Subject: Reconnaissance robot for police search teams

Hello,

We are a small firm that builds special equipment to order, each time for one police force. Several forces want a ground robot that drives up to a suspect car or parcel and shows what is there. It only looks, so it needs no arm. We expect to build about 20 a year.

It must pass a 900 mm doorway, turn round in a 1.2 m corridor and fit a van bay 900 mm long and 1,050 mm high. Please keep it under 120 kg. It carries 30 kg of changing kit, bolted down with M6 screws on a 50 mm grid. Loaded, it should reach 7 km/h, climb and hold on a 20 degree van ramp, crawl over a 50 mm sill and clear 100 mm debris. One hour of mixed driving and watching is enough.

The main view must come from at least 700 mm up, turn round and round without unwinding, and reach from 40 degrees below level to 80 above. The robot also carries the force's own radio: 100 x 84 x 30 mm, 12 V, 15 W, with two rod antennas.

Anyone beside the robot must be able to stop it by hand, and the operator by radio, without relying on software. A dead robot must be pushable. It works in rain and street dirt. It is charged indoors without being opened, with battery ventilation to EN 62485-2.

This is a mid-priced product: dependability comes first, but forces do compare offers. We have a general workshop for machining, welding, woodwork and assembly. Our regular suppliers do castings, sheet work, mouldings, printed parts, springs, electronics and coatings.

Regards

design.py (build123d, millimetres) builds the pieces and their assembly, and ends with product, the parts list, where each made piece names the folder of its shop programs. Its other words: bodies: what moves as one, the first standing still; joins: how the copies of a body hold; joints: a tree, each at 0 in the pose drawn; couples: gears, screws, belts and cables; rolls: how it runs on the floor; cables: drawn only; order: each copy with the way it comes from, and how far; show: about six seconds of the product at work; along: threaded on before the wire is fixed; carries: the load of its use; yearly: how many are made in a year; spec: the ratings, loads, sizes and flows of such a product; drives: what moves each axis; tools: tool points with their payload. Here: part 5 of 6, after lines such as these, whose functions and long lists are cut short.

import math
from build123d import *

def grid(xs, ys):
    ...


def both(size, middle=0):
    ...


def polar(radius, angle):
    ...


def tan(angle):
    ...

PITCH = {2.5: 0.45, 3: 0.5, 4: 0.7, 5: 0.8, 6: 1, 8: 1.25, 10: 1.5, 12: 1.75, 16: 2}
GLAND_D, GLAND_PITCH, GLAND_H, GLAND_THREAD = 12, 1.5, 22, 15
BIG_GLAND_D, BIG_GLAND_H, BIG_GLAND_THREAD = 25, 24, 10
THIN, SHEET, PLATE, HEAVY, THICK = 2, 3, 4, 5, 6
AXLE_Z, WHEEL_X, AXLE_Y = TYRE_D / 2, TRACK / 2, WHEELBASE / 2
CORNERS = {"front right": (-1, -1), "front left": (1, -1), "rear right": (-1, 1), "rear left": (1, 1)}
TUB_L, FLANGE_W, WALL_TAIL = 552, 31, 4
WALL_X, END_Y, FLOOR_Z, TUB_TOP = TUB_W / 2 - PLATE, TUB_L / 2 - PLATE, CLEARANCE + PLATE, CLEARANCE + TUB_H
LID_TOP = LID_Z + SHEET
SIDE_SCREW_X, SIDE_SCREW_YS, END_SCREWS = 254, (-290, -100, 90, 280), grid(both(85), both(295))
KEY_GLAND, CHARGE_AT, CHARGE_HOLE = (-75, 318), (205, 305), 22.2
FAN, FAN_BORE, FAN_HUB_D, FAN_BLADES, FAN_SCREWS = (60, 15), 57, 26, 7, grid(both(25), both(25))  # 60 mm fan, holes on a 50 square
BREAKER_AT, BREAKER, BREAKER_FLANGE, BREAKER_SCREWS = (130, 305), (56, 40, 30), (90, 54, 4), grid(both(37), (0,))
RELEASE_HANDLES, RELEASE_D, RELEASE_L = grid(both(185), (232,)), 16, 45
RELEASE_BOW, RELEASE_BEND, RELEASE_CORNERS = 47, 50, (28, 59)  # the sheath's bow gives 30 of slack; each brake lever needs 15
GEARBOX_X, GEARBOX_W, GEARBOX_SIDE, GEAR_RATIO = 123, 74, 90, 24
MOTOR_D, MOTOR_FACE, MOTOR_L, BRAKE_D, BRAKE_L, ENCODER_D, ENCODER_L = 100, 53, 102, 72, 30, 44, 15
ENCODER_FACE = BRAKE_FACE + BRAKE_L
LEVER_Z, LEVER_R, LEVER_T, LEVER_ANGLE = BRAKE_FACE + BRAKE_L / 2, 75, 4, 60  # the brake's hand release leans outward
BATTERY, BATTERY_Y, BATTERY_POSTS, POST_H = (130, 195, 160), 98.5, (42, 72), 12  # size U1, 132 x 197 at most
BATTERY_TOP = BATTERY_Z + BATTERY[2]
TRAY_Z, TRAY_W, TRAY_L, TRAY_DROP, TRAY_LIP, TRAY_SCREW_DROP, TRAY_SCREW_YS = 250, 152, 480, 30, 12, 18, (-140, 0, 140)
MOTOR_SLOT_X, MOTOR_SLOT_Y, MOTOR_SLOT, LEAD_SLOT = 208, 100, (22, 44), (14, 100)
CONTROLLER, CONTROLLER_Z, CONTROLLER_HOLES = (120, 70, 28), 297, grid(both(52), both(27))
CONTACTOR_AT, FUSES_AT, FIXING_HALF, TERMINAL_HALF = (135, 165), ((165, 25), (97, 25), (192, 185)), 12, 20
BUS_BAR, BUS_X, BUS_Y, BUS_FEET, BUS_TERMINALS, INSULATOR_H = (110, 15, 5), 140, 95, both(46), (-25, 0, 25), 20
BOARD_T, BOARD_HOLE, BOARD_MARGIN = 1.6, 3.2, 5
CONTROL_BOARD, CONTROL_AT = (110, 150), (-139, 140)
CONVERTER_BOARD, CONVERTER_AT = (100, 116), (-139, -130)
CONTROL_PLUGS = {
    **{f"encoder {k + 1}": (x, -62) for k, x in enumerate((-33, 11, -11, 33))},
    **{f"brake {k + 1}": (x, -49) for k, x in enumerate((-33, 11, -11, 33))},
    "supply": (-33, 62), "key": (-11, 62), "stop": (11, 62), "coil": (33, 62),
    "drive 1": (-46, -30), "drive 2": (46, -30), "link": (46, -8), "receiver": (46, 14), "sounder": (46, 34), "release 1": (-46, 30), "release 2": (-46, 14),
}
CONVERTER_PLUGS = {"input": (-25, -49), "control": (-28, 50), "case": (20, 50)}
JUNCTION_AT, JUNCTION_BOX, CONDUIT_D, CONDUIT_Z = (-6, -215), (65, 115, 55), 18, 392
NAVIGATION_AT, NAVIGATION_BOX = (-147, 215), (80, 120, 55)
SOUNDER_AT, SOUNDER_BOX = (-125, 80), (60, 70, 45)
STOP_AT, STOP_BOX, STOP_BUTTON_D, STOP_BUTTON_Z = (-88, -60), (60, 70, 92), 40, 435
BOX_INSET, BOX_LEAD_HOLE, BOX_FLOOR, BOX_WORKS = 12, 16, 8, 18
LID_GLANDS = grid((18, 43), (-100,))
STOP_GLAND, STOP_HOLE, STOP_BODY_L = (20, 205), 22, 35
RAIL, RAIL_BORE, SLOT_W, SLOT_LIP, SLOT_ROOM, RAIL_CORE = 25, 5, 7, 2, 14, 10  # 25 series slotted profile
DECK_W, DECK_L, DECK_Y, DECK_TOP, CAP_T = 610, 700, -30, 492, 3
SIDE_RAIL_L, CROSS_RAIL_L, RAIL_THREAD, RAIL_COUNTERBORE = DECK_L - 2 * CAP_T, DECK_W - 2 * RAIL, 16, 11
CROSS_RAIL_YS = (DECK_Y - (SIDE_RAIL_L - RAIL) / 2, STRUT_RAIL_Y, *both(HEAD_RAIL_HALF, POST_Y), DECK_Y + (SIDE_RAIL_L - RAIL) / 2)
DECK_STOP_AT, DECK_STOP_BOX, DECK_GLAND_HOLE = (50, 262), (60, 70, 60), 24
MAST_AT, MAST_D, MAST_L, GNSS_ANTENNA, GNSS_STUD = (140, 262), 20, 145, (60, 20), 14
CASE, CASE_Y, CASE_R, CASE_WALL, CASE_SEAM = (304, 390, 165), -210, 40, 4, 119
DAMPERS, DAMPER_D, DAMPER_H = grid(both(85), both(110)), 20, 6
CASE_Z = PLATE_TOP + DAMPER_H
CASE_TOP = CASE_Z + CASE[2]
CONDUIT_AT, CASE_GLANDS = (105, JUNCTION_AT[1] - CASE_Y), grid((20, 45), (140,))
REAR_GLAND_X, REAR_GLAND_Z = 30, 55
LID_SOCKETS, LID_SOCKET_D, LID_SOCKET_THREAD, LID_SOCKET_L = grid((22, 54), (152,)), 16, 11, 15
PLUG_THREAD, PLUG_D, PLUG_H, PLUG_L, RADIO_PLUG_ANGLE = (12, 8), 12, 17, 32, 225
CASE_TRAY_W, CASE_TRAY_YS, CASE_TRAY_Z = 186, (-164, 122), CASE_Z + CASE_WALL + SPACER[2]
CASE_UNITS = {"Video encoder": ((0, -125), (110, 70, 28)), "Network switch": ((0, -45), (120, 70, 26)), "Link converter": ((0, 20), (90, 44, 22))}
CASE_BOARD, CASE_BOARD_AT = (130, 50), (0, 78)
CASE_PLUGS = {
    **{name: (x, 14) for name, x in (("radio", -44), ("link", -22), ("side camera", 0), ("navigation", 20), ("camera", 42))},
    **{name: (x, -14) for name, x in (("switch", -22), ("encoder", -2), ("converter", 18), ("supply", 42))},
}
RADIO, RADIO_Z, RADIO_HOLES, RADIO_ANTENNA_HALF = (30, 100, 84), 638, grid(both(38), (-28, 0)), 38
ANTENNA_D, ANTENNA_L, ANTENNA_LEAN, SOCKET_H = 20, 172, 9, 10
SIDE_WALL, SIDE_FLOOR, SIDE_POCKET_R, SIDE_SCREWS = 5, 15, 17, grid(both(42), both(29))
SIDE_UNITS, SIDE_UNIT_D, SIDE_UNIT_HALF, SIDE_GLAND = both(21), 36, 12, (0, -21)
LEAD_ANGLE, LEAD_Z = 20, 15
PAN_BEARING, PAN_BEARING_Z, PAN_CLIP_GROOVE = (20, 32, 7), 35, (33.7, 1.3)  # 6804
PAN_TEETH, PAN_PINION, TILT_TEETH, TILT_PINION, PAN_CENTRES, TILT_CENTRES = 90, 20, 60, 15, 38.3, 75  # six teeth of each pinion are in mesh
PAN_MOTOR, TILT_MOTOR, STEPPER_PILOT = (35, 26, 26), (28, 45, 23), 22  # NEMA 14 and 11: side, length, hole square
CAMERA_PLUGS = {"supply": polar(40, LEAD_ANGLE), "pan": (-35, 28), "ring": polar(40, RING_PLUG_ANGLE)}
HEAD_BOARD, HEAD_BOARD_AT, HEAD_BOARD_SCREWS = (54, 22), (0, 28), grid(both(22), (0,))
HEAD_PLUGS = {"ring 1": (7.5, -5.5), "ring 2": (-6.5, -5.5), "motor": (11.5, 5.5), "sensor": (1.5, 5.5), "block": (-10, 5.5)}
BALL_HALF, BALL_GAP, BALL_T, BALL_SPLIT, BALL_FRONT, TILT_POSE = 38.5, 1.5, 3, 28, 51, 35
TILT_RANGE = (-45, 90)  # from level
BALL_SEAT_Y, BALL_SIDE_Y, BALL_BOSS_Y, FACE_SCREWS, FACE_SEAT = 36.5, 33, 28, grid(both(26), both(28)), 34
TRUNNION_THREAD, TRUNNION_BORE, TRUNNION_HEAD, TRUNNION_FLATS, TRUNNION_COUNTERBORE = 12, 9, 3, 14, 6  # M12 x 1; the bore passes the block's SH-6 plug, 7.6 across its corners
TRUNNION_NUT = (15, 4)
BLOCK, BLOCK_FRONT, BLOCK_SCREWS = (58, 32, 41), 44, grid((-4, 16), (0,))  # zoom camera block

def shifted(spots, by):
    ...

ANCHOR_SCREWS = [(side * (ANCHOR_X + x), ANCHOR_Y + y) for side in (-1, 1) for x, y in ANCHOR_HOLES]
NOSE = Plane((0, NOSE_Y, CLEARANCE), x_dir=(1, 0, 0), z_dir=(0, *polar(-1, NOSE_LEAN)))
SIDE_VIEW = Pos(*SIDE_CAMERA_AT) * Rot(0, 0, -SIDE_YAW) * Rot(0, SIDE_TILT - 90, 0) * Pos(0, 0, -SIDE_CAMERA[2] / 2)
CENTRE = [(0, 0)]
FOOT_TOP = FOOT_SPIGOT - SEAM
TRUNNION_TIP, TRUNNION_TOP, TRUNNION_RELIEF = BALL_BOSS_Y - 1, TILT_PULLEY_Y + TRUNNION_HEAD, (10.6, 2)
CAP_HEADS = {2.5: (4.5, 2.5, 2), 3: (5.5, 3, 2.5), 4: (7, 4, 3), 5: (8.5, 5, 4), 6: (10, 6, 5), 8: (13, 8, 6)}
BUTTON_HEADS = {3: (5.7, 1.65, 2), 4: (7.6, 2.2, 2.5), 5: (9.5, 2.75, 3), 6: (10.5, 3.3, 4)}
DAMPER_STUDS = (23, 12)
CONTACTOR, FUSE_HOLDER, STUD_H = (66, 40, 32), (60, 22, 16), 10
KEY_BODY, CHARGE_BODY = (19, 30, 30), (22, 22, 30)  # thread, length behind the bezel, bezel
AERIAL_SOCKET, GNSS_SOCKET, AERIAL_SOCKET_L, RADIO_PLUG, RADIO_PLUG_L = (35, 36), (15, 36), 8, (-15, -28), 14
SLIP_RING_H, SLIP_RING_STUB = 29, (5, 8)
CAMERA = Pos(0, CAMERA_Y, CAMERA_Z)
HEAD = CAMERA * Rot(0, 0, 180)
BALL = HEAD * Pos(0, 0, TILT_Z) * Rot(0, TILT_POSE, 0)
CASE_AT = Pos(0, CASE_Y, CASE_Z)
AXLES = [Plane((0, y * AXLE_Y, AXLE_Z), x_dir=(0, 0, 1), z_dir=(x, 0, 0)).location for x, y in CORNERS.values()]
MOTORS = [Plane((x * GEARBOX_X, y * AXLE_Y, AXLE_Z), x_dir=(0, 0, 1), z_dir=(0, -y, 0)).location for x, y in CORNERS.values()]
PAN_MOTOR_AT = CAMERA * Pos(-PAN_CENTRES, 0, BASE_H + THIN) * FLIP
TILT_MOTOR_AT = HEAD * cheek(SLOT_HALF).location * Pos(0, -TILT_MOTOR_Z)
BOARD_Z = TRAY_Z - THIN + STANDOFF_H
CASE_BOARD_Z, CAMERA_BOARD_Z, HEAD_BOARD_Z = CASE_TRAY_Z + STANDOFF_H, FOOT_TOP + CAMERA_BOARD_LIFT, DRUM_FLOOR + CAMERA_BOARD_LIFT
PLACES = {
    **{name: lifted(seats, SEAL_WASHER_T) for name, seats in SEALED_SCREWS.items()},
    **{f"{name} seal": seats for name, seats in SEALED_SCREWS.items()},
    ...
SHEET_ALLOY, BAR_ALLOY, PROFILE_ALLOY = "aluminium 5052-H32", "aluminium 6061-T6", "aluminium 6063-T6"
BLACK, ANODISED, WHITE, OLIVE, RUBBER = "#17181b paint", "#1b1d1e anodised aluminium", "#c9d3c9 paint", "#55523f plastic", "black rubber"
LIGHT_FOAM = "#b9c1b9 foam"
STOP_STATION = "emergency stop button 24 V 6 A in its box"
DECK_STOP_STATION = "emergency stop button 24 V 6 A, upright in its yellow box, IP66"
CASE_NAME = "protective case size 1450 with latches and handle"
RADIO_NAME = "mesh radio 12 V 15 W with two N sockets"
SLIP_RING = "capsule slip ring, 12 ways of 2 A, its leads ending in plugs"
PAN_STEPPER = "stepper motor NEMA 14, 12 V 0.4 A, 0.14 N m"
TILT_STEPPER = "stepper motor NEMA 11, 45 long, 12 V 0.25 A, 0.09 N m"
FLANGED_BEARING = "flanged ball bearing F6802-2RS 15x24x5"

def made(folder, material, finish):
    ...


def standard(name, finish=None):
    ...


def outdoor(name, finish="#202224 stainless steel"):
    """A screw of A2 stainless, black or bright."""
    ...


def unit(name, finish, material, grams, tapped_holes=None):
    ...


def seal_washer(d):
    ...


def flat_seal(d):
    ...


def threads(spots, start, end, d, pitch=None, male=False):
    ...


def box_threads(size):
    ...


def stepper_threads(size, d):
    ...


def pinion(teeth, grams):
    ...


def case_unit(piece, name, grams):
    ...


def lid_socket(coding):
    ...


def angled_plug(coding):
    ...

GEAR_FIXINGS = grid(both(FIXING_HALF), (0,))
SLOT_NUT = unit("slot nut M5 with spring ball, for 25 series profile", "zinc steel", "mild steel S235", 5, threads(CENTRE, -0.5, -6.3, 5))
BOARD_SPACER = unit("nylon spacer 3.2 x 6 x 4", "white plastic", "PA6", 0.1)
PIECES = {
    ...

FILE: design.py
    "Board screw": standard("ISO7380 M3x6"),
    "Breaker": unit("panel-mount switchable circuit breaker 48 V 150 A IP67", "black plastic", "PBT-GF30 V0", 130),
    "Breaker seal": unit("panel gasket 90 x 54 of the breaker", RUBBER, "rubber EPDM", 3),
    "Breaker screw": outdoor("ISO7380 M5x20"),
    "Breaker screw seal": seal_washer(5),
    "Breaker nut": standard("ISO7040 M5"),
    "Contactor": unit("sealed DC contactor 200 A with auxiliary contact, coil 24 V 7 W", "#c9c2a8 plastic", "PBT-GF30 V0", 230, threads(GEAR_FIXINGS, 0, 8, 4)),
    "Fuse holder": unit("MIDI fuse holder with fuse 58 V 80 A", "#c0281e plastic", "PBT-GF30 V0", 35, threads(GEAR_FIXINGS, 0, 8, 4)),
    "Small fuse holder": unit("stud fuse holder with fuse 58 V 20 A", "#d8b020 plastic", "PBT-GF30 V0", 35, threads(GEAR_FIXINGS, 0, 8, 4)),
    "Switchgear screw": standard("ISO7380 M4x8"),
    "Insulator": unit("standoff insulator M5 x 20", "#8c1d18 plastic", "PBT-GF30 V0", 10, threads(CENTRE, 0, 8, 5) + threads(CENTRE, INSULATOR_H, INSULATOR_H - 8, 5)),
    "Insulator screw": standard("ISO7380 M5x8"),
    "Bus bar": made("bus_bar", "copper", "copper"),
    "Bus bar screw": standard("ISO7380 M5x12"),
    "Terminal screw": standard("ISO7380 M5x8"),
    "Junction box": unit("radio stop receiver 12 V 1 W with safety relay 24 V 6 A, in a sealed junction box", "#323a48 paint", "aluminium A380", 300, box_threads(JUNCTION_BOX) + [{"male": False, "d": BIG_GLAND_D, "pitch": GLAND_PITCH, "from": [JUNCTION_BOX[0] / 2, 0, CONDUIT_Z - LID_TOP], "to": [JUNCTION_BOX[0] / 2 - 9, 0, CONDUIT_Z - LID_TOP]}]),
    "Navigation unit": unit("GNSS and inertial sensor unit 12 V 2 W IP67 with 450 MHz correction receiver and RS-485", "#a19f98 plastic", "ASA", 220, box_threads(NAVIGATION_BOX)),
    "Sounder": unit("sealed warning sounder 12 V 3 W", "black plastic", "ASA", 150, box_threads(SOUNDER_BOX)),
    "Stop box": unit(STOP_STATION, "black plastic", "PC", 130, box_threads(STOP_BOX)),
    "Stop button": unit(STOP_STATION, "#7a1c1c plastic", "PA6", 50),
    "Box screw": outdoor("ISO7380 M4x10"),
    "Box screw seal": seal_washer(4),
    "Box O-ring": standard("ORING 24x2"),
    "Box grommet": unit("push-in rubber grommet 11 x 16 x 11", RUBBER, "rubber EPDM", 2),
    "Conduit gland": unit("conduit gland M25x1.5", "black plastic", "PA6", 16, threads(CENTRE, 0, -BIG_GLAND_THREAD, BIG_GLAND_D, GLAND_PITCH, True)),
    "Conduit seal": flat_seal(BIG_GLAND_D),
    "Conduit nut": unit("gland lock nut M25x1.5", "black plastic", "PA6", 2, threads(CENTRE, 0, 4, BIG_GLAND_D, GLAND_PITCH)),
    "Gland": unit("cable gland M12x1.5 IP68 with long thread", "black plastic", "PA6", 4, threads(CENTRE, 0, -GLAND_THREAD, GLAND_D, GLAND_PITCH, True)),
    "Gland seal": flat_seal(GLAND_D),
    "Gland nut": unit("gland lock nut M12x1.5", "black plastic", "PA6", 1, threads(CENTRE, 0, 4, GLAND_D, GLAND_PITCH)),
    "Spacer": made("spacer", BAR_ALLOY, ANODISED),
    "Anchor plate": made("anchor_plate", BAR_ALLOY, "aluminium"),
    "Anchor screw": outdoor("ISO7380 M5x20", "stainless steel"),
    "Anchor screw seal": seal_washer(5),
    "Stub antenna": unit("stub antenna 868 MHz with M6 stud", "black plastic", "PA6", 15, threads(CENTRE, 0, -10, 6, male=True)),
    "Data antenna": unit("stub antenna 450 MHz with M6 stud", "black plastic", "PA6", 18, threads(CENTRE, 0, -14, 6, male=True)),
    "Data antenna seal": seal_washer(6),
    "Data antenna nut": standard("ISO7040 M6"),
    "Strut": made("strut", "stainless steel 304", BLACK),
    "Strut foot screw": outdoor("ISO7380 M5x12"),
    "Strut head screw": outdoor("ISO7380 M5x10"),
    "Foot plate": made("foot_plate", BAR_ALLOY, ANODISED),
    "Post": made("post", BAR_ALLOY, ANODISED),
    "Post foot screw": outdoor("ISO4762 M8x30"),
    "Post foot screw seal": seal_washer(8),
    "Head plate": made("head_plate", BAR_ALLOY, ANODISED),
    "Post head screw": outdoor("ISO4762 M8x20"),
    "Head plate screw": outdoor("ISO7380 M5x12"),
    "Side rail": made("side_rail", PROFILE_ALLOY, "#34352f anodised aluminium"),
    "Cross rail": made("cross_rail", PROFILE_ALLOY, ANODISED),
    "Rail screw": outdoor("ISO7380 M6x30"),
    "Rail cap": unit("end cap for 25 x 25 profile", "black plastic", "PA6", 2),
    "Cross rail nut": SLOT_NUT,
    "Side rail nut": SLOT_NUT,
    "Cleat": made("cleat", BAR_ALLOY, ANODISED),
    "Cleat screw": outdoor("ISO7380 M5x25"),
    "Whip antenna": unit("whip antenna 433 MHz with M5 stud", "blackened steel", "stainless steel 304", 14, threads(CENTRE, 0, -6, 5, male=True)),
    "Deck plate": made("deck_plate", SHEET_ALLOY, BLACK),
    "Deck screw": outdoor("ISO7380 M5x10"),
    "Deck stop box": unit(DECK_STOP_STATION, "#d8b020 plastic", "PC", 95, box_threads(DECK_STOP_BOX) + threads(CENTRE, 0, BOX_FLOOR, GLAND_D, GLAND_PITCH)),
    "Deck stop button": unit(DECK_STOP_STATION, "#c0281e plastic", "PA6", 50),
    "Deck stop screw": outdoor("ISO7380 M4x8"),
    "Mast screw": outdoor("ISO4762 M8x20"),
    "GNSS antenna": unit("active GNSS antenna 1575 and 1227 MHz, 5 V, IP67, with ground plane and M8 stud", "black plastic", "ASA", 90, threads(CENTRE, 0, -GNSS_STUD, 8, male=True)),
    "Deck grommet": unit("push-in rubber grommet 11 x 16 x 3", RUBBER, "rubber EPDM", 1),
    "Case damper": unit("anti-vibration mount 20 x 6 with M6 studs", RUBBER, "mild steel S235", 14, threads(CENTRE, 0, -DAMPER_STUDS[1], 6, male=True) + threads(CENTRE, DAMPER_H, DAMPER_H + DAMPER_STUDS[0], 6, male=True)),
    "Damper nut": standard("ISO7040 M6"),
    "Case base": unit(CASE_NAME, OLIVE, "PP", 1350),
    "Case lid": unit(CASE_NAME, OLIVE, "PP", 850),
    "Case latch": unit(CASE_NAME, "#3a3a30 plastic", "PP", 20),
    "Case hinge pin": unit(CASE_NAME, "stainless steel", "stainless steel 304", 8),
    "Case handle": unit(CASE_NAME, "#66645a plastic", "PP", 40),
    "Case tray": made("case_tray", SHEET_ALLOY, "aluminium"),
    "Video encoder": case_unit("Video encoder", "two-channel video encoder 12 V 6 W", 220),
    "Network switch": case_unit("Network switch", "three-port Ethernet switch 12 V 3 W", 230),
    "Link converter": case_unit("Link converter", "RS-485 to Ethernet converter 12 V 1 W", 90),
    "Case unit screw": standard("ISO7380 M4x8"),
    "Case standoff": standard("STANDOFF M3x8"),
    "Case board": made("case_board", "FR4", "green plastic"),
    "Case board screw": standard("ISO7380 M3x6"),
    "Radio socket": lid_socket("Y"),
    "Camera socket": lid_socket("A"),
    "Socket seal": flat_seal(LID_SOCKET_D),
    "Socket nut": unit("panel nut M16x1.5", "chrome", "brass C360", 4, threads(CENTRE, 0, 4, LID_SOCKET_D, GLAND_PITCH)),
    "Radio plug": angled_plug("Y"),
    "Camera plug": angled_plug("A"),
    "Backing plate": made("backing_plate", SHEET_ALLOY, "aluminium"),
    "Radio bracket": made("radio_bracket", SHEET_ALLOY, BLACK),
    "Camera bolt": outdoor("ISO4762 M6x25"),
    "Camera bolt seal": seal_washer(6),
    "Radio": unit(RADIO_NAME, BLACK, BAR_ALLOY, 420, [{"male": False, "d": 4, "pitch": PITCH[4], "from": [0, y, z], "to": [-8, y, z]} for y, z in RADIO_HOLES] + threads(grid((-RADIO[0] / 2,), both(RADIO_ANTENNA_HALF)), RADIO[2] / 2, RADIO[2] / 2 + SOCKET_H, 16, 1.06, True)),
    "Radio knob": unit(RADIO_NAME, "stainless steel", BAR_ALLOY, 6),
    "Radio screw": outdoor("ISO7380 M4x10"),
    "Upright antenna": unit("rod antenna 2.3 GHz with N plug, straight", "#1c1e22 plastic", "PA6-GF30", 90, threads(CENTRE, 0, SOCKET_H, 16, 1.06)),
    "Leaning antenna": unit("rod antenna 2.3 GHz with N plug, on a gooseneck", "#1c1e22 plastic", "PA6-GF30", 95, threads(CENTRE, 0, SOCKET_H, 16, 1.06)),
    "Side bracket": made("side_bracket", "structural steel S355", BLACK),
    "Side bracket nut": standard("CLINCH M5"),
    "Side bracket screw": outdoor("ISO7380 M5x12"),
    "Side foot washer": outdoor("ISO7089 M5"),
    "Side foot screw": outdoor("ISO7380 M5x16"),
    "Side housing": made("side_housing", BAR_ALLOY, ANODISED),
    "Side pivot screw": outdoor("ISO4762 M5x12"),
    "Side lens unit": unit("wide-angle camera module 12 V 2 W", "black plastic", BAR_ALLOY, 55, threads(grid((0,), both(SIDE_UNIT_HALF)), 0, 7, 3)),
    "Side lamp": unit("infrared LED lamp module 12 V 3 W", "aluminium", BAR_ALLOY, 45, threads(grid((0,), both(SIDE_UNIT_HALF)), 0, 7, 3)),
    "Side unit screw": outdoor("ISO7380 M3x20"),
    "Side unit screw seal": seal_washer(3),
    "Lens collar": made("lens_collar", "foam", "black foam"),
    "Side window": made("side_window", "acrylic", "clear"),
    "Window O-ring": unit("O-ring 88 x 1.5", RUBBER, "rubber NBR", 0.6),
    "Side bezel": made("side_bezel", SHEET_ALLOY, ANODISED),
    "Bezel screw": outdoor("ISO7380 M3x16"),
    "Camera foot": made("camera_foot", BAR_ALLOY, ANODISED),
    "Vent patch": unit("vent membrane 10 mm on a self-adhesive polyester carrier, IP67", "white plastic", "PET", 0.05),
    "Camera gasket": made("camera_gasket", "foam", "black foam"),
    "Camera foot screw": outdoor("ISO7380 M3x20"),
    "Camera base": made("camera_base", BAR_ALLOY, WHITE),
    "Pan seal": unit("V-ring seal V-110L", RUBBER, "rubber NBR", 15),
    "Base grommet": unit("push-in grommet 5 x 16 x 8, moulded onto its lead", RUBBER, "rubber EPDM", 2),
    "Camera board spacer": BOARD_SPACER,
    "Camera board": made("camera_board", "FR4", "green plastic"),
    "Camera board screw": standard("ISO7380 M3x12"),
    "Slip ring": unit(SLIP_RING, "black plastic", "PBT-GF30", 8),
    "Slip ring rotor": unit(SLIP_RING, "brass", "brass C360", 4),
    "Slip ring screw": standard("ISO7380 M3x8"),
    "Slip ring bush": unit("slit rubber bush 5 x 13.5 x 6", RUBBER, "rubber NBR", 1),
    "Pan motor": unit(PAN_STEPPER, "black paint", "steel DC01", 95, stepper_threads(PAN_MOTOR, 3)),
    "Pan rotor": unit(PAN_STEPPER, "steel", "steel C45", 35),
    "Pan motor screw": standard("ISO7380 M3x6"),
    "Pan plate": made("pan_plate", SHEET_ALLOY, "aluminium"),
    "Pan plate screw": standard("ISO7380 M3x6"),
    "Pan pinion": pinion(PAN_PINION, 5),
    "Pinion screw": standard("ISO4026 M3x4"),
    "Pan belt": unit("timing belt 200-2GT-6", RUBBER, "rubber CR", 2),
    "Pan pulley": made("pan_pulley", BAR_ALLOY, "aluminium"),
    "Pan magnet": standard("MAGNET 6x12"),
    "Spindle nut": unit("lock nut KM4, M20x1", "steel", "steel C45", 20, threads(CENTRE, 0, 6, PAN_BEARING[0], 1)),
    "Pan bearing outer": standard("BEARING 6804"),
    "Pan bearing inner": standard("BEARING 6804"),
    "Pan spacer": made("pan_spacer", BAR_ALLOY, "aluminium"),
    "Pan outer spacer": made("pan_outer_spacer", BAR_ALLOY, "aluminium"),
    "Pan circlip": unit("spiral retaining ring for a 32 bore, without lugs", "blackened steel", "spring steel", 2) | {"flexible": True},
    "Pan spindle": made("pan_spindle", "stainless steel 303", "stainless steel"),
    "Pan drum": made("pan_drum", BAR_ALLOY, WHITE),
    "Spindle screw": standard("ISO10642 M3x8"),
    "Head board spacer": BOARD_SPACER,
    "Head board": made("head_board", "FR4", "green plastic"),
    "Head board screw": standard("ISO7380 M3x10"),
    "Drum gasket": made("drum_gasket", "foam", LIGHT_FOAM),
    "Yoke": made("yoke", "PA12", WHITE),
    "Yoke screw": standard("ISO4762 M3x35"),
    "Yoke washer": standard("ISO7089 M3"),
    "Tilt stop screw": standard("ISO4026 M3x10"),
    "Cover gasket": made("cover_gasket", "foam", LIGHT_FOAM),
    "Yoke insert": standard("INSERT M3x4"),
    "Cheek cover": made("cheek_cover", "PA12", WHITE),
    "Cover screw": outdoor("ISO7380 M3x8", "stainless steel"),
    "Tilt motor": unit(TILT_STEPPER, "black paint", "steel DC01", 110, stepper_threads(TILT_MOTOR, 2.5)),
    "Tilt rotor": unit(TILT_STEPPER, "steel", "steel C45", 35),
    "Tilt motor screw": standard("ISO4762 M2.5x6"),
    "Tilt pinion": pinion(TILT_PINION, 3),
    "Tilt belt": unit("timing belt 228-2GT-6", RUBBER, "rubber CR", 2),
    "Tilt sensor": unit("Hall sensor 5 V with leads", "black plastic", "PBT-GF30", 1),
    "Tilt bearing outer": unit(FLANGED_BEARING, "steel", "bearing steel 100Cr6", 5),
    "Tilt bearing inner": unit(FLANGED_BEARING, "steel", "bearing steel 100Cr6", 3),
    "Tilt pulley": made("tilt_pulley", BAR_ALLOY, "aluminium"),
    "Tilt pulley screw": standard("ISO4762 M3x20"),
    "Cable trunnion": made("cable_trunnion", "stainless steel 303", "stainless steel") | {"threads": threads(CENTRE, TRUNNION_TIP, BALL_SEAT_Y - TRUNNION_RELIEF[1], TRUNNION_THREAD, 1, True)},
    "Ball shell": made("ball_shell", "PA12", WHITE),
    "Trunnion nut": unit("panel nut M12x1", "brass", "brass C360", 3, threads(CENTRE, 0, TRUNNION_NUT[1], TRUNNION_THREAD, 1)),
    "Trunnion bush": unit("slit rubber bush 2.5 x 9 x 6", RUBBER, "rubber NBR", 0.4),
    "Ball insert": standard("INSERT M3x4"),
    "Balance weight": made("balance_weight", "stainless steel 303", "stainless steel"),
    "Balance screw": standard("ISO4762 M3x20"),
    "Tilt magnet": standard("MAGNET 4x2"),
    "Ball face": made("ball_face", "PA12", WHITE),
    "Ball gasket": made("ball_gasket", "foam", LIGHT_FOAM),
    "Face screw": outdoor("ISO7380 M3x10", "stainless steel"),
    "Window": made("window", "acrylic", "clear"),
    "Camera block": unit("zoom camera block 10x, 12 V 3 W", "black plastic", "PC", 80, threads(BLOCK_SCREWS, -BLOCK[2] / 2, 5 - BLOCK[2] / 2, 3)),
    "Desiccant": unit("silica gel in a self-adhesive polyester sachet 28 x 36 x 6", "white plastic", "PET", 4),
    "Block screw": standard("ISO7380 M3x6"),
    "Clamp tube": made("clamp_tube", PROFILE_ALLOY, "aluminium"),
    "Fan shroud": made("fan_shroud", "PA12", "black plastic"),
    "Mast": made("mast", BAR_ALLOY, ANODISED),
}


def every(*names):
    return [f"{name}-{k + 1}" for name in names for k in range(len(PLACES[name]))]


def share(k, *names, of=4):
    """The copies that belong to one corner, or to one of another number of equal shares."""
    return [copy for name in names for copy in every(name)[k * len(PLACES[name]) // of:(k + 1) * len(PLACES[name]) // of]]


def place_of(copy):
    name, _, number = copy.rpartition("-")
    return PLACES[name][int(number) - 1]


def point(place, x=0, y=0, z=0):
    return [round(v, 3) for v in (place * Pos(x, y, z)).position]


def way(place, x=0, y=0, z=1):
    return [round(v, 5) + 0 for v in (place * Pos(x, y, z)).position - place.position]


# Bodies and joints

WHEEL_PIECES = ("Axle", "Wheel bearing inner", "Inner spacer", "Seal sleeve", "Hub", "Hub key", "Hub washer", "Hub nut", "Wheel stud", "Wheel nut", "Inner rim", "Outer rim", "Valve",
                "Inner tube", "Rim screw", "Rim nut", "Tyre", "Coupling hub", "Coupling key", "Coupling screw", "Spider", "Gearbox output")

BODIES = {
    "chassis": ["Tub floor-1"],
    **{f"{corner} wheel": share(k, *WHEEL_PIECES) for k, corner in enumerate(CORNERS)},
    **{f"{corner} rotor": share(k, "Motor rotor", "Gearbox input", "Brake disc", "Encoder disc") for k, corner in enumerate(CORNERS)},
    "head": every("Pan spindle", "Pan bearing inner", "Pan spacer", "Pan pulley", "Pan magnet", "Spindle nut", "Slip ring rotor", "Slip ring bush", "Pan drum", "Spindle screw", "Yoke", "Yoke screw",
                  "Head board", "Head board spacer", "Head board screw",
                  "Drum gasket", "Yoke washer", "Tilt stop screw", "Cover gasket", "Yoke insert", "Cheek cover", "Cover screw", "Tilt motor", "Tilt motor screw", "Tilt belt", "Tilt sensor", "Tilt bearing outer"),
    "pan rotor": ["Pan rotor-1", "Pan pinion-1", "Pinion screw-1"],
    "ball": every("Ball shell", "Ball insert", "Tilt magnet", "Ball face", "Face screw", "Window", "Camera block", "Block screw", "Tilt pulley", "Tilt pulley screw", "Cable trunnion", "Trunnion nut",
                  "Trunnion bush", "Desiccant", "Ball gasket", "Tilt bearing inner", "Balance weight", "Balance screw"),
    "tilt rotor": ["Tilt rotor-1", "Tilt pinion-1", "Pinion screw-2"],
}
TILT_AXIS = way(HEAD, 0, -1, 0)
# The case is drawn shut, the brakes applied and the breaker on: the hinges, levers and handles of these bought units are not listed as joints
JOINTS = [
    *[{"name": f"{corner} wheel", "type": "hinge", "on": "chassis", "moves": f"{corner} wheel", "at": point(AXLES[k], z=WHEEL_X), "axis": [1, 0, 0]} for k, corner in enumerate(CORNERS)],
    *[{"name": f"{corner} rotor", "type": "hinge", "on": "chassis", "moves": f"{corner} rotor", "at": point(MOTORS[k], z=MOTOR_FACE), "axis": way(MOTORS[k])} for k, corner in enumerate(CORNERS)],
    {"name": "pan", "type": "hinge", "on": "chassis", "moves": "head", "at": point(CAMERA, z=PAN_BEARING_Z), "axis": [0, 0, 1]},
    {"name": "pan rotor", "type": "hinge", "on": "chassis", "moves": "pan rotor", "at": point(PAN_MOTOR_AT), "axis": [0, 0, 1]},
    {"name": "tilt", "type": "hinge", "on": "head", "moves": "ball", "at": point(BALL), "axis": TILT_AXIS, "range": [angle + TILT_POSE for angle in TILT_RANGE]},
    {"name": "tilt rotor", "type": "hinge", "on": "head", "moves": "tilt rotor", "at": point(TILT_MOTOR_AT), "axis": TILT_AXIS},
]
COUPLES = [
    *[{"follows": f"{corner} rotor", "drive": f"{corner} wheel", "ratio": GEAR_RATIO * side, "between": share(k, "Gearbox input", "Gearbox output"), "unit": True}
      for k, (corner, (side, _)) in enumerate(CORNERS.items())],
    {"follows": "pan rotor", "drive": "pan", "between": ["Pan pinion-1", "Pan pulley-1"], "belt": "Pan belt-1"},
    {"follows": "tilt rotor", "drive": "tilt", "between": ["Tilt pinion-1", "Tilt pulley-1"], "belt": "Tilt belt-1"},
]
# A wheel gives 26 N m at 125 rpm, or 8 km/h, and its brake holds 48 N m. Loaded, the robot crawls up a square kerb of 60 mm; a higher one needs a run-up.
# The controllers slow it at 1.5 m/s2, and the brakes close once it stands; only the stop chain lets them fall in at speed.
# The steppers have full current only while they move.
DRIVES = [
    *[{"joint": f"{corner} wheel", "by": share(k, "Motor stator", "Motor rotor"), "rated": 25, "peak": 50, "speed": 750, "brake": True} for k, corner in enumerate(CORNERS)],
    {"joint": "pan", "by": ["Pan motor-1", "Pan rotor-1"], "rated": 0.5, "peak": 0.6, "speed": 60},
    {"joint": "tilt", "by": ["Tilt motor-1", "Tilt rotor-1"], "rated": 0.3, "peak": 0.34, "speed": 40},
]


def joined(copies, to, how):
    """Each copy with one piece, or with its own piece of a list."""
    return [[copy, other, how] for copy, other in zip(copies, [to] * len(copies) if isinstance(to, str) else to)]


def twice(copies):
    return [copy for copy in copies for _ in range(2)]


WALLS = ["Right wall-1", "Left wall-1"]
# The hub nuts are tightened to 40 N m, the battery bolts to 10 N m.
# The spindle nut and all screws without a locking nut get threadlocker, which also seals those of the camera; it is not listed as a join
JOINS = [
    # TIG fillet welds, watertight between floor and walls
    *joined(WALLS + every("Rib", "Gusset"), "Tub floor-1", "weld"),
    *[join for k, wall in enumerate(WALLS) for join in joined(share(k, "Gusset", of=2) + ["Nose frame-1"], wall, "weld")],
    *joined(every("Nose nut"), "Nose frame-1", "press"),
    *joined(every("Flange nut"), WALLS * len(SIDE_SCREW_YS) + ["Tub floor-1"] * len(END_SCREWS), "press"),
    *joined(every("Base grommet", "Pan seal"), "Camera base-1", "press"),
    *joined(every("Trunnion bush"), "Cable trunnion-1", "press"),
    *joined(every("Vent patch", "Desiccant"), every("Camera foot", "Camera block"), "glue"),
    *[join for k, tray in enumerate(every("Board tray", "Power tray")) for join in joined(share(k, "Motor lead grommet", "Signal lead grommet", of=2), tray, "press")],
    *joined(every("Corner seal"), WALLS * 2, "glue"),
    *joined(every("Lid gasket", "Lid beam"), "Lid-1", "glue"),
    *joined(every("Lid stop"), "Lid gasket-1", "press"),
    *joined(every("Side pad", "End pad"), every("Rib", "Battery stop"), "glue"),
    *joined(every("Battery mat"), "Tub floor-1", "glue"),
    *joined(every("Clamp pad"), "Battery clamp-1", "glue"),
    *joined(every("Box grommet"), "Lid-1", "press"),
    *joined(share(0, "Tray nut", of=2) + every("Standoff"), "Board tray-1", "press"),
    *joined(share(1, "Tray nut", of=2), "Power tray-1", "press"),
    *joined(every("Side bracket nut", "Deck grommet"), "Deck plate-1", "press"),
    *joined(every("Case standoff"), "Case tray-1", "press"),
    *joined(every("Side window"), "Side bezel-1", "glue"),
    *joined(every("Rail cap"), every("Side rail") * 2, "press"),
    *joined(every("Wheel bearing inner"), twice(every("Axle")), "press"),
    *joined(every("Shaft seal"), every("Bearing housing"), "press"),
    *joined(every("Housing circlip", "Pan circlip"), every("Bearing housing", "Camera base"), "snap"),
    *joined(every("Brake disc", "Encoder disc"), every("Motor rotor") * 2, "press"),  # their hubs are pushed onto the shaft's flat; the brake disc floats on its hub
    *joined(every("Inner rim", "Outer rim"), every("Tyre") * 2, "press"),  # the beads are stretched on, and the air holds them against the lips
    *joined(every("Valve"), every("Inner tube"), "glue"),  # vulcanised on by the tube's maker
    *joined(every("Slip ring rotor", "Pan spindle"), "Slip ring bush-1", "press"),
    *joined(every("Yoke insert"), "Yoke-1", "press"),  # melted in
    *joined(every("Ball insert"), "Ball shell-1", "press"),  # melted in
    *joined(every("Tilt bearing outer", "Cover gasket"), "Yoke-1", "glue"),
    *joined(every("Drum gasket", "Ball gasket"), every("Pan drum", "Ball shell"), "glue"),
    *joined(every("Trunnion nut"), "Ball shell-1", "glue"),
    *joined(every("Pan magnet", "Tilt magnet", "Tilt sensor", "Window"), every("Pan pulley", "Ball shell", "Yoke", "Ball face"), "glue"),
]


# Order of assembly

UP, DOWN, OUT, IN = (0, 0, 1), (0, 0, -1), (0, 0, 1), (0, 0, -1)


def first(*copies):
    return [{"put": list(copies)}]


def put(copies, direction, travel):
    """From a direction of the product."""
    return [{"put": list(copies), "from": list(direction), "travel": travel}]


def fit(copies, travel, direction=OUT):
    """Each copy along its own axis."""
    steps = {}
    for copy in copies:
        steps.setdefault(tuple(way(place_of(copy), *direction)), []).append(copy)
    return [step for heading, names in steps.items() for step in put(names, heading, travel)]


def sealed(screws, travel):
    """Screws, each after its sealing washer."""
    return fit([" seal-".join(screw.rsplit("-", 1)) for screw in screws], 5) + fit(screws, travel)


def glands(start, end):
    return fit(every("Gland seal")[start:end], 5) + fit(every("Gland")[start:end], 20)


def through_wall(name, travel, *parts):
    """A fitting with its sealing ring outside and its nut inside."""
    return fit(every(f"{name} seal"), 5) + fit(every(name, *parts), travel) + fit(every(f"{name} nut"), travel)


def aside(name, *steps):
    return [{"group": name, "steps": [step for some in steps for step in some]}]


def outward(copy, travel):
    """The way off the tub's flange that the copy sits under."""
    x, y, _ = point(place_of(copy))
    return [math.copysign(travel, x), 0, 0] if abs(x) > WALL_X else [0, math.copysign(travel, y), 0]


def wound(copies):
    # An endless belt is slipped over its pulleys while its motor is slid in
    return [{"put": copies, "in_place": "wound"}]


def drive_steps(k, corner):
    out, inward, up = way(AXLES[k]), way(AXLES[k], *IN), (1, 0, 0)
    c = lambda *names: share(k, *names)
    keys, hubs, grubs = c("Coupling key"), c("Coupling hub"), c("Coupling screw")
    outer, inner = c("Wheel bearing outer"), c("Wheel bearing inner")
    return [
        *aside(f"{corner} gearmotor", first(*c("Gearbox case", "Gearbox input", "Gearbox output")), fit(keys[:1], 10, up), fit(hubs[:1], 30), fit(grubs[:1], 25), fit(c("Spider"), 25),
               fit(c("Motor mount"), 60), fit(c("Gearbox screw"), 100), fit(c("Motor stator", "Motor rotor"), 30), fit(c("Motor screw"), 120),
               fit(c("Brake", "Brake lever", "Brake disc"), 50), fit(c("Brake screw"), 45), fit(c("Encoder", "Encoder disc"), 20), fit(c("Encoder screw"), 25)),
        *put([f"@{corner} gearmotor"], UP, 260),
        *aside(f"{corner} axle", first(*c("Axle")), fit([outer[0], inner[0]], 140), fit(c("Inner spacer"), 125), fit(c("Outer spacer"), 125), fit([outer[1], inner[1]], 85)),
        *aside(f"{corner} cartridge", first(*c("Bearing housing")), put([f"@{corner} axle"], inward, 145), fit(c("Housing circlip"), 35, IN), fit(c("Seal sleeve"), 70), fit(c("Shaft seal"), 70),
               fit(keys[1:], 10, up), fit(hubs[1:], 30), fit(grubs[1:], 25), fit(c("Housing O-ring"), 60, IN)),
        *put([f"@{corner} cartridge"], out, 90),
        *sealed(c("Housing screw"), 40),
    ]


def wheel_steps(k, corner):
    out = way(AXLES[k])
    c = lambda *names: share(k, *names)
    return [
        *fit(c("Hub key"), 12, (1, 0, 0)),
        *aside(f"{corner} hub", first(*c("Hub")), fit(c("Wheel stud"), 35)),
        *put([f"@{corner} hub"], out, 60),
        *fit(c("Hub washer"), 35),
        *fit(c("Hub nut"), 35),
        # The slack tube is tucked into the tyre; its valve is then drawn out through the rim's hole
        *aside(f"{corner} tyre", first(*c("Tyre")), [{"put": c("Inner tube"), "in_place": "opened"}], fit(c("Inner rim"), 80), fit(c("Outer rim"), 80), fit(c("Valve"), 10),
               fit(c("Rim screw"), 70), fit(c("Rim nut"), 70)),
        *put([f"@{corner} tyre"], out, 140),
        *fit(c("Wheel nut"), 70),
    ]


def slot_nut_steps():
    """Slot nuts slide in from the nearer end of each rail, the inner ones first."""
    steps = []
    for name, axis in (("Cross rail nut", 0), ("Side rail nut", 1)):
        middle = (0, DECK_Y)[axis]
        for copy in sorted(every(name), key=lambda copy: abs(point(place_of(copy))[axis] - middle)):
            along = point(place_of(copy))[axis] - middle
            heading = [0, 0, 0]
            heading[axis] = math.copysign(1, along)
            steps.append((name, put([copy], heading, (CROSS_RAIL_L, SIDE_RAIL_L)[axis] / 2 - abs(along) + 15)[0]))
    return steps


def rail_steps(k):
    """One cross rail with its slot nuts."""
    nuts = [step for name, step in slot_nut_steps() if name == "Cross rail nut" and abs(point(place_of(step["put"][0]))[1] - CROSS_RAIL_YS[k]) <= RAIL / 2]
    return [*aside(f"cross rail {k + 1}", first(f"Cross rail-{k + 1}"), nuts), *put([f"@cross rail {k + 1}"], UP, 40)] if nuts else put([f"Cross rail-{k + 1}"], UP, 40)


GLAND_NUTS, SPACERS, DAMPER_NUTS = every("Gland nut"), every("Spacer"), every("Damper nut")
ORDER = [
    *first("Tub floor-1"),
    *put(every("Rib"), UP, 260),
    *put(["Left wall-1"], (1, 0, 0), 50),
    *put(["Right wall-1"], (-1, 0, 0), 50),
    *put(every("Gusset"), UP, 260),
    *aside("nose frame", first("Nose frame-1"), fit(every("Nose nut"), 10)),  # they are pressed into the flat frame before it is welded in
    *put(["@nose frame"], way(NOSE.location), 40),
    *[{"put": [nut], "path": [[0, 0, -8], outward(nut, 60)]} for nut in every("Flange nut")],
    {"put": every("Corner seal"), "in_place": "poured"},
    *glands(7, 8),
    *fit(GLAND_NUTS[6:], 25),
    *through_wall("Breather", 20, "Breather mat"),
    *sealed(every("Fan screw"), 45),
    *fit(every("Fan shroud"), 40),
    *fit(every("Fan"), 30),
    *fit(every("Fan nut"), 15),
    *[step for k, corner in enumerate(CORNERS) for step in drive_steps(k, corner)],
    *through_wall("Charge socket", 30),
    *through_wall("Release handle", RELEASE_L + 5),
    *aside("board tray", first("Board tray-1"), fit(share(0, "Tray nut", "Motor lead grommet", "Signal lead grommet", of=2), 8), fit(every("Standoff"), 15, IN), fit(every("Control board", "Converter board"), 20), fit(every("Board screw"), 15)),
    *put(["@board tray"], UP, 150),
    *aside("power tray", first("Power tray-1"), fit(share(1, "Tray nut", "Motor lead grommet", "Signal lead grommet", of=2), 8),
           fit(every("Contactor", "Fuse holder", "Small fuse holder", "Insulator"), 30),
           fit(every("Switchgear screw", "Insulator screw"), 15), fit(every("Bus bar"), 20), fit(every("Bus bar screw", "Terminal screw"), 20)),
    *put(["@power tray"], UP, 150),
    *sealed(every("Tray screw"), 20),
    *fit(every("Breaker seal"), 5),
    *fit(every("Breaker"), 50),
    *sealed(every("Breaker screw"), 25),
    *fit(every("Breaker nut"), 15),
    *put(every("Motor controller"), UP, 110),
    *sealed(every("Controller screw"), 20),
    *fit(every("Battery mat"), 260),
    *fit(every("Battery stop"), 260),
    *sealed(every("Floor screw"), 25),
    *fit(every("Side pad", "End pad"), 5),
    *[step for k in range(2) for step in fit(share(k, "Battery", "Battery handle", of=2), 260)],
    *fit(every("Clamp tube"), 200),
    *aside("battery clamp", first("Battery clamp-1"), fit(every("Clamp pad"), 5, IN)),
    *put(["@battery clamp"], UP, 100),
    *fit(every("Battery bolt"), 250),
    *aside("nose", first("Nose plate-1"), fit(every("Key switch"), 40), fit(every("Key switch nut"), 35)),
    *put(["@nose"], way(NOSE.location), 50),
    *fit(every("Nose screw"), 20),
    *[step for k, corner in enumerate(CORNERS) for step in wheel_steps(k, corner)],
    *aside("lid", first("Lid-1"), fit(every("Lid gasket"), 30, IN), fit(every("Lid stop"), 10, IN), fit(every("Lid beam"), 30),
           sealed(every("Beam screw"), 25), fit(every("Beam nut"), 30),
           fit(SPACERS[:len(ANCHOR_SCREWS)], 15), put(every("Anchor plate"), UP, 20), sealed(every("Anchor screw"), 25),
           fit(every("Foot plate"), 20), fit(every("Post"), 20), sealed(every("Post foot screw"), 45), fit(every("Pull ring"), 20), fit(every("Pull ring nut"), 20),
           sealed(every("Data antenna"), 20), fit(every("Data antenna nut"), 20),
           fit(every("Box O-ring"), 5), aside("junction box", first("Junction box-1"), fit(["Conduit seal-1"], 5), fit(["Conduit gland-1"], 15)), put(["@junction box"], UP, 20),
           fit(every("Navigation unit", "Sounder"), 20), put(every("Stop box", "Stop button"), UP, 20), sealed(every("Box screw"), 15), fit(every("Box grommet"), 15), glands(0, 3), fit(GLAND_NUTS[:3], 15)),
    *put(["@lid"], UP, 90),
    *fit(every("Lid screw"), 25),
    *fit(every("Stub antenna"), 20),
    *aside("deck frame", first("Side rail-1"), *[rail_steps(k) for k in range(len(CROSS_RAIL_YS))], put(["Side rail-2"], (1, 0, 0), 20), fit(every("Rail screw"), 50),
           [step for name, step in slot_nut_steps() if name == "Side rail nut"], fit(every("Rail cap"), 15), fit(SPACERS[len(ANCHOR_SCREWS):-len(DAMPERS)], 15), fit(every("Cleat"), 15),
           fit(every("Cleat screw"), 35), put(every("Strut"), (0, -1, 0), 15), fit(every("Strut head screw"), 15), fit(every("Head plate"), 15, IN), fit(every("Head plate screw"), 15)),
    *put(["@deck frame"], UP, 130),
    *fit(every("Post head screw"), 50),
    *fit(every("Strut foot screw"), 20),
    *aside("deck stop", first(*every("Deck stop box", "Deck stop button")), glands(8, 9)),
    *aside("deck plate", first("Deck plate-1"), fit(every("Side bracket nut", "Deck grommet"), 10), fit(every("Case damper"), 20), fit(DAMPER_NUTS[:len(DAMPERS)], 15),
           put(["@deck stop"], UP, 30), fit(every("Deck stop screw"), 15), fit(every("Mast"), 15), fit(every("Mast screw"), 25)),
    *put(["@deck plate"], UP, 50),
    *fit(every("Deck screw"), 20),
    *aside("case", first(*every("Case base", "Case handle")), fit(["Conduit seal-2"], 5), fit(["Conduit gland-2"], 15), glands(3, 6), fit(every("Conduit nut") + GLAND_NUTS[3:6], 15)),
    *put(["@case"], UP, 60),
    *fit(SPACERS[-len(DAMPERS):], 130),
    *aside("case tray", first("Case tray-1"), fit(every("Case standoff"), 15, IN), fit(every(*CASE_UNITS, "Case board"), 15), fit(every("Case unit screw", "Case board screw"), 15)),
    *put(["@case tray"], UP, 130),
    *fit(DAMPER_NUTS[len(DAMPERS):], 120),
    *aside("pan motor", first("Pan motor-1", "Pan rotor-1"), put(every("Pan plate"), DOWN, 30), fit(every("Pan motor screw"), 10), put(["Pan pinion-1"], DOWN, 25), fit(["Pinion screw-1"], 10)),
    *aside("tilt motor", first("Tilt motor-1", "Tilt rotor-1"), fit(["Tilt pinion-1"], 25), fit(["Pinion screw-2"], 10)),
    *aside("ball face", first("Ball face-1"), fit(["Camera block-1"], 70, (-1, 0, 0)), fit(every("Block screw"), 12), fit(every("Desiccant"), 10, (-1, 0, 0)), fit(every("Window"), 10)),
    *aside("ball", first("Ball shell-1"), fit(every("Ball insert", "Tilt magnet"), 10), [{"put": every("Trunnion nut"), "path": [way(BALL, 0, 20, 0), way(BALL, 50, 0, 0)]}],
           fit(every("Balance weight"), 90), fit(every("Balance screw"), 90), fit(every("Ball gasket"), 10), put(["@ball face"], way(BALL, 1, 0, 0), 55), fit(every("Face screw"), 30)),
    # The block's lead lies coiled in the ball; once that is between the cheeks, a thread draws its plug out through bearing and trunnion, and the bush is pushed in round it
    *aside("yoke", first("Yoke-1"), fit(every("Yoke insert", "Tilt sensor"), 12), *[fit(share(k, "Tilt bearing outer", "Tilt bearing inner", of=2), 15) for k in range(2)],
           [{"put": ["@tilt motor"], "path": [way(HEAD, 0, -20, 0), way(HEAD, 0, 0, -40)]}], fit(every("Tilt motor screw"), 20), put(["@ball"], UP, 110),
           fit(every("Tilt pulley", "Cable trunnion"), 30), fit(every("Tilt pulley screw", "Tilt stop screw", "Trunnion bush"), 30), fit(every("Cover gasket"), 20), wound(every("Tilt belt"))),
    *aside("pan pulley", first("Pan pulley-1"), fit(every("Pan magnet"), 15, IN)),
    *aside("camera foot", first("Camera foot-1"), fit(every("Camera gasket", "Vent patch"), 10), fit(every("Slip ring", "Slip ring rotor"), 10), fit(every("Slip ring screw"), 15),
           fit(every("Camera board spacer"), 10), fit(every("Camera board"), 45), fit(every("Camera board screw"), 20), fit(every("Slip ring bush"), 10)),
    # The supply's and the pan motor's leads are plugged in with the foot 50 below the base. The foot goes on while the drum is open: the slip ring's two plugs pass up the spindle
    # to the head board, and the yoke's three are plugged in beside them with the yoke 35 above the drum
    *aside("camera", first("Camera base-1"), fit(every("Base grommet", "Pan seal"), 35), fit(share(0, "Pan bearing outer", "Pan bearing inner", of=2), 35), fit(["Pan spacer-2"], 30), fit(every("Pan outer spacer"), 30),
           fit(share(1, "Pan bearing outer", "Pan bearing inner", of=2), 20), fit(every("Pan circlip"), 15), put(["@pan motor"], UP, 55), fit(every("Pan plate screw"), 40), fit(every("Pan spindle"), 60),
           fit(["Pan spacer-1"], 45, IN), put(["@pan pulley"], DOWN, 40), fit(every("Spindle nut"), 30), wound(every("Pan belt")), fit(every("Pan drum"), 40), fit(every("Spindle screw"), 40),
           fit(every("Head board spacer"), 30), fit(every("Head board"), 30), fit(every("Head board screw"), 30), put(["@camera foot"], DOWN, 50), fit(every("Camera foot screw"), 30),
           fit(every("Drum gasket"), 10), put(["@yoke"], UP, 35), fit(every("Yoke washer"), 5), fit(every("Yoke screw"), 120), fit(every("Cheek cover"), 25, (0, 1, 0)), fit(every("Cover screw"), 25)),
    *aside("radio", first("Radio bracket-1"), put(every("Radio", "Radio knob"), (-1, 0, 0), 15), fit(every("Radio screw"), 15), fit(every("Upright antenna", "Leaning antenna"), 20)),
    # The backing plate is bedded in butyl sealant, which is not drawn
    *aside("case lid", first("Case lid-1"), fit(every("Socket seal"), 5), fit(every("Radio socket", "Camera socket"), 15, IN), fit(every("Socket nut"), 10),
           put(["@radio"], UP, 90), put(["@camera"], UP, 20), fit(every("Backing plate"), 55, IN), sealed(every("Camera bolt"), 60), fit(every("Radio plug", "Camera plug"), 10)),
    *put(["@case lid"], UP, 60),
    *fit(every("Case hinge pin"), 60),
    *fit(every("Case latch"), 25, (-1, 0, 0)),  # they come with the case and are swung shut
    *fit(every("Side bracket"), 20),
    *fit(every("Side foot washer"), 5),
    *fit(every("Side bracket screw", "Side foot screw"), 20),
    *aside("side bezel", first("Side bezel-1"), fit(every("Side window"), 10)),
    *aside("side camera", first("Side housing-1"), fit(every("Side lens unit", "Side lamp"), 70), sealed(every("Side unit screw"), 30), glands(6, 7), fit(every("Window O-ring"), 5),
           fit(every("Lens collar"), 10), put(["@side bezel"], way(SIDE_VIEW), 10), fit(every("Bezel screw"), 25)),
    *put(["@side camera"], UP, 120),
    *fit(every("Side pivot screw"), 20),
    *fit(every("Whip antenna"), 15),
    *fit(every("GNSS antenna"), 20),
]


# Cables

LEAD_BEND = 3.3  # diameters


def lead(d, colour, *corners, body="chassis", bend=None):
    """A cable along straight runs with round corners."""
    line = [Vector(*corner) for corner in corners]
    runs = [b - a for a, b in zip(line, line[1:])]
    through = [(line[0], runs[0])]
    for k, (corner, a, b) in enumerate(zip(line[1:], runs, runs[1:])):
        reach = min((bend or LEAD_BEND * d) * tan(a.get_angle(b) / 2), a.length * (0.49 if k else 0.95), b.length * (0.49 if k < len(runs) - 2 else 0.95))
        through += [(corner - a.normalized() * reach, a), (corner + b.normalized() * reach, b)]
    through.append((line[-1], runs[-1]))
    return {"d": d, "finish": f"{colour} rubber", "through": [[body, [round(v, 2) for v in at], [round(v, 4) for v in heading.normalized()]] for at, heading in through]}


def arch(d, colour, start, end, z):
    """Up from one terminal, across at the height z, and down onto the other."""
    return lead(d, colour, start, (*start[:2], z), (*end[:2], z), end)


def threaded(*lengths):
    """One cable from lengths that meet end to end; the first gives its size and colour."""
    return lengths[0] | {"through": lengths[0]["through"] + [spot for length in lengths[1:] for spot in length["through"][1:]]}


def control(plug):
    return (*shifted([CONTROL_PLUGS[plug]], CONTROL_AT)[0], BOARD_Z + BOARD_T)


def converter(plug):
    return (*shifted([CONVERTER_PLUGS[plug]], CONVERTER_AT)[0], BOARD_Z + BOARD_T)


def case_plug(plug):
    return (*shifted([CASE_PLUGS[plug]], (CASE_BOARD_AT[0], CASE_Y + CASE_BOARD_AT[1]))[0], CASE_BOARD_Z + BOARD_T)


def head_plug(plug):
    return (*shifted([HEAD_PLUGS[plug]], HEAD_BOARD_AT)[0], HEAD_BOARD_Z + BOARD_T)


def works(middle, size, dx=0):
    return (middle[0] + dx, middle[1], LID_TOP + size[2] - BOX_WORKS)


def socket(name, sx, sy):
    (x, y), (w, l, h) = CASE_UNITS[name]
    return (x + sx * (w / 2 - 15), CASE_Y + y + sy * (l / 2 - 12), CASE_TRAY_Z + THIN + h - 6)


def down_to(end, z):
    return (*end[:2], z), end


def up_from(start, z):
    return start, (*start[:2], z)


def in_camera(radius, z, angle=LEAD_ANGLE):
    return point(CAMERA, *polar(radius, angle), z)


def base_loop(start, end, plug):
    """Slack in the camera's base: along its wall from one angle to the other, and back beside the pan pulley to the board."""
    (outer, inner), step = BASE_LOOP_RS, math.copysign(5, end - start)
    spots = ((outer, (start + end) / 2), (outer, end), (inner, end + step / 2), (inner, end - 6 * step))
    return *[in_camera(radius, BASE_LOOP_Z, angle) for radius, angle in spots], *[point(CAMERA, *CAMERA_PLUGS[plug], z) for z in (BASE_LOOP_Z, CAMERA_BOARD_TOP)]


def drum_loop(side, near, far, z):
    """Slack in the drum, beside the tilt motor: out toward its wall at one y, and back at the other."""
    return [(side * math.sqrt(DRUM_LOOP_R**2 - y**2), y, z) for y in (near, far)]


def in_head(d, colour, *corners):
    return lead(d, colour, *[point(CAMERA, *corner) for corner in corners], body="head")


def side_terminal(k, z):
    """On the wall of the lens unit (0) or the lamp (1), toward the gland."""
    toward = (Vector(SIDE_GLAND) - Vector(SIDE_UNITS[k], 0)).normalized() * SIDE_UNIT_D / 2
    return point(SIDE_VIEW, SIDE_UNITS[k] + toward.X, toward.Y, SIDE_FLOOR + z)


def start_of(cable):
    return cable["through"][0][1]


def end_of(cable):
    return cable["through"][-1][1]


BATTERY_MINUS, LINK_FRONT, LINK_REAR, BATTERY_PLUS = [(BATTERY_POSTS[0], y + dy, BATTERY_TOP + POST_H) for y in both(BATTERY_Y) for dy in both(BATTERY_POSTS[1])]
BREAKER_IN, BREAKER_OUT = [point(PLACES["Breaker"][0], x, 0, -BREAKER[2] - STUD_H) for x in both(TERMINAL_HALF)]
CONTACTOR_OUT, CONTACTOR_IN = [(x, CONTACTOR_AT[1], TRAY_Z + CONTACTOR[2] + STUD_H) for x in both(TERMINAL_HALF, CONTACTOR_AT[0])]
MINUS, PLUS = [[(BUS_X + x, y, TRAY_Z + INSULATOR_H + BUS_BAR[2] + BUTTON_HEADS[5][1]) for x in BUS_TERMINALS] for y in both(BUS_Y)]
FUSE_OUT, FUSE_IN = [[(x, y + dy, TRAY_Z + FUSE_HOLDER[2] + STUD_H) for x, y in FUSES_AT] for dy in both(TERMINAL_HALF)]
CHARGE_PINS = [(x, TUB_L / 2 - CHARGE_BODY[1], CHARGE_AT[1]) for x in both(4, CHARGE_AT[0])]
CONTROLLER_X, POWER_Y, SIGNAL_Y = WALL_X - CONTROLLER[2], -52, 56
# What crosses the tub goes round the ends of the battery bay, at CROSS_Y; a lane is the height at which a lead runs
CROSS_Y, POWER_X, SLOT_ROWS = 250, -175, both(2.5, -GEARBOX_X)
COIL_LANE, LOW_LANE, SIGNAL_LANE, INLET_LANE, MINUS_LANE, PLUS_LANE, LOOM_LANE, MAIN_LANE, TOP_LANE, CASE_LANE = 270, 277, 284, 291, 298, 308, 322, 326, 332, CASE_Z + 85
UNDER_LANES = {"drive 2": (243.5, 40), "brake 2": (239.5, 31), "encoder 2": (235, 22), "encoder 4": (230.5, 10), "brake 4": (226, 0)}  # under the trays, and the y where each comes up
CONDUIT_X, REAR_Y = CONDUIT_AT[0], CASE_Y + CASE[1] / 2
REAR_Z, CAMERA_BOARD_TOP, RING_TOP, LID_LANE = CASE_Z + REAR_GLAND_Z, CAMERA_BOARD_Z + BOARD_T, FOOT_TOP + SLIP_RING_H + SLIP_RING_STUB[1], CASE_TOP - 37
BASE_LOOP_RS, BASE_LOOP_Z, DRUM_LOOP_R, DRUM_LOOP_YS, HEAD_LANES = (54.5, 33.5), 17, 56, (13, 37.5), (86.5, 89.5, 92.5)

JUNCTION_LEAD_XS, LOOM_XS, LOOM_YS = (JUNCTION_AT[0] - 3, JUNCTION_AT[0] + 2.5), (-188, -95), (70, -240, -150)
CONDUIT = lead(CONDUIT_D, "black", (JUNCTION_AT[0] + JUNCTION_BOX[0] / 2 - 8, JUNCTION_AT[1], CONDUIT_Z), (CONDUIT_X, JUNCTION_AT[1], CONDUIT_Z), (CONDUIT_X, JUNCTION_AT[1], CASE_Z + 8))
LOOM = lead(13, "black", *[(LOOM_XS[i], LOOM_YS[j], LOOM_LANE) for i, j in ((0, 0), (0, 1), (1, 1), (1, 2))])
RADIO_TAIL, CAMERA_TAIL = [point(PLACES[name][0], z=-LID_SOCKET_L) for name in ("Radio socket", "Camera socket")]
RADIO_LOOP_Y, CAMERA_LOOP, ON_CASE = CASE_Y - 120, (90, CASE_Y - 50), CASE_TOP + 2.5
RADIO_LOOP = lead(5, "black", *up_from(RADIO_TAIL, LID_LANE), *[(x, RADIO_LOOP_Y, LID_LANE) for x in (RADIO_TAIL[0], case_plug("radio")[0])], (case_plug("radio")[0], RADIO_LOOP_Y + 40, LID_LANE))
AERIAL_PLUGS = [(x, JUNCTION_AT[1] + AERIAL_SOCKET[0], LID_TOP + AERIAL_SOCKET[1]) for x in both(JUNCTION_BOX[0] / 2 + AERIAL_SOCKET_L, JUNCTION_AT[0])]
DATA_PLUG, GNSS_PLUG = [(NAVIGATION_AT[0] + NAVIGATION_BOX[0] / 2 + AERIAL_SOCKET_L, NAVIGATION_AT[1] + y, LID_TOP + z) for y, z in (AERIAL_SOCKET, GNSS_SOCKET)]
STOP_TERMINALS = [(x, STOP_AT[1], STOP_BUTTON_Z - STOP_HOLE / 2) for x in both(2.5, STOP_AT[0])]
STAY_FOOT, STAY_HEAD = point(CASE_AT, *DAMPERS[2], DAMPER_STUDS[0]), point(PLACES["Camera bolt"][1], z=CAP_HEADS[6][1])


def controller_feed(colour, start, lane, side):
    """To the controller on the left (1) or, round the front of the bay, on the right (-1)."""
    corners = [(start[0], POWER_Y)] if side > 0 else [(start[0], -CROSS_Y), (POWER_X, -CROSS_Y), (POWER_X, POWER_Y)]
    return lead(6, colour, *up_from(start, lane), *[(x, y, lane) for x, y in corners], (side * CONTROLLER_X, POWER_Y, lane))


def inlet(colour, start, dx):
    """Round the front of the bay into the mouth of the converter board's screw terminal."""
    x, y, z = converter("input")
    return lead(4, colour, *up_from(start, INLET_LANE), (start[0], dx - CROSS_Y, INLET_LANE), (x + dx, dx - CROSS_Y, INLET_LANE), (x + dx, y - 30, z + 4), (x + dx, y - 4.5, z + 4))


def from_the_left(d, plug, lane, *start):
    """Under the trays, round the rear of the bay, and up to the control board."""
    z, rise = UNDER_LANES[plug]
    return lead(d, "grey", *start, (*start[-1][:2], z), (GEARBOX_X, CROSS_Y, z), (SLOT_ROWS[1], CROSS_Y, z), (SLOT_ROWS[1], rise, z), (SLOT_ROWS[1], rise, lane), *down_to(control(plug), lane))


def to_the_lid(d, colour, plug, *end):
    """From a board through the slack loom."""
    return threaded(lead(d, colour, *plug, (LOOM_XS[0], LOOM_YS[0] + 40, LOOM_LANE), start_of(LOOM)), LOOM, lead(d, colour, end_of(LOOM), *end))


def junction_lead(x):
    return (LOOM_XS[1], LOOM_YS[2] + 22, LOOM_LANE), (x - 30, LOOM_YS[2] + 22, MAIN_LANE), (x, JUNCTION_AT[1], MAIN_LANE)


def riser(k, plug, z):
    """From under the lid through a gland of the lid and one of the case."""
    (x0, y0), (x1, y1) = LID_GLANDS[k], shifted(CASE_GLANDS, (0, CASE_Y))[k]
    return (x0, y0, z), (x0, y0, LID_TOP + 42), (x1, y1, CASE_Z - 45), (x1, y1, CASE_LANE), *down_to(case_plug(plug), CASE_LANE)


def drive_leads(k, x, y):
    cables = [lead(4.5, colour, (x * (GEARBOX_X + MOTOR_D / 2), y * MOTOR_SLOT_Y, AXLE_Z - step), (x * (MOTOR_SLOT_X + step), y * MOTOR_SLOT_Y, AXLE_Z - step),
                   (x * (MOTOR_SLOT_X + step), y * MOTOR_SLOT_Y, CONTROLLER_Z), (x * (MOTOR_SLOT_X + step), y * CONTROLLER[0] / 2, CONTROLLER_Z)) for colour, step in (("red", -2.5), ("black", 2.5))]
    for plug, d, z, lane in ((f"brake {k + 1}", BRAKE_D, ENCODER_FACE - 5, INLET_LANE), (f"encoder {k + 1}", ENCODER_D, ENCODER_FACE + ENCODER_L / 2, LOW_LANE)):
        start = (GEARBOX_X if x > 0 else SLOT_ROWS[0], y * (AXLE_Y - z), AXLE_Z + d / 2)
        cables.append(from_the_left(4, plug, lane, start) if x > 0 else arch(4, "grey", start, control(plug), lane))
    return cables


def release_cables(k):
    """A Bowden cable: its wire draws the front brake's lever, and its sheath, which lies free in a bow over the motor, straightens and pushes the rear one. And the lead of the handle's switch."""
    handle, front, rear = PLACES["Release handle"][k], *[point(lever, LEVER_R, 0, LEVER_Z - LEVER_T / 2) for lever in PLACES["Brake lever"][k::2]]
    end, switch, plug = point(handle, z=-RELEASE_L), point(handle, 0, -RELEASE_D / 2, -RELEASE_L / 2 + 6 * k), control(f"release {k + 1}")
    lane, under_breaker = (INLET_LANE, MINUS_LANE)[k], SIGNAL_LANE - 2
    rise = (*up_from(switch, under_breaker), (0, switch[1], under_breaker), (plug[0], switch[1], lane)) if k else up_from(switch, lane)
    x, (near, far) = end[0] - math.copysign(RELEASE_BOW, end[0]), [both(half, (end[1] + rear[1]) / 2) for half in RELEASE_CORNERS]
    return [lead(5, "black", end, (end[0], far[1], end[2]), (x, near[1], end[2]), (x, near[0], end[2]), (rear[0], far[0], rear[2]), rear, bend=RELEASE_BEND),
            lead(1.5, "grey", rear, front) | {"finish": "stainless steel"},
            lead(3, "grey", *rise, *down_to(plug, lane))]


def fan_lead():
    """From the charge socket's auxiliary contacts along the power tray's lip, and down to the fan."""
    pins, fan = (CHARGE_AT[0], CHARGE_PINS[0][1], CHARGE_AT[1] - 7), point(PLACES["Fan"][0], -FAN[0] / 2, 0, FAN[1] / 2)
    x, y, z = WALL_X - TRAY_W + 4, TRAY_L / 2 - 12, TRAY_Z + 3
    return lead(3, "grey", pins, (pins[0], y, pins[2]), (pins[0], y, z), (x, y, z), (x, fan[1], z), (x, fan[1], fan[2] + 15), (*fan[:2], fan[2] + 15))


def from_plug(name):
    """Out of an angled plug and down onto the case's lid."""
    mouth, knee, foot = [point(PLACES[name][0], PLUG_L + x, 0, PLUG_H) for x in (0, 8, 36)]
    return mouth, knee, (*foot[:2], ON_CASE)
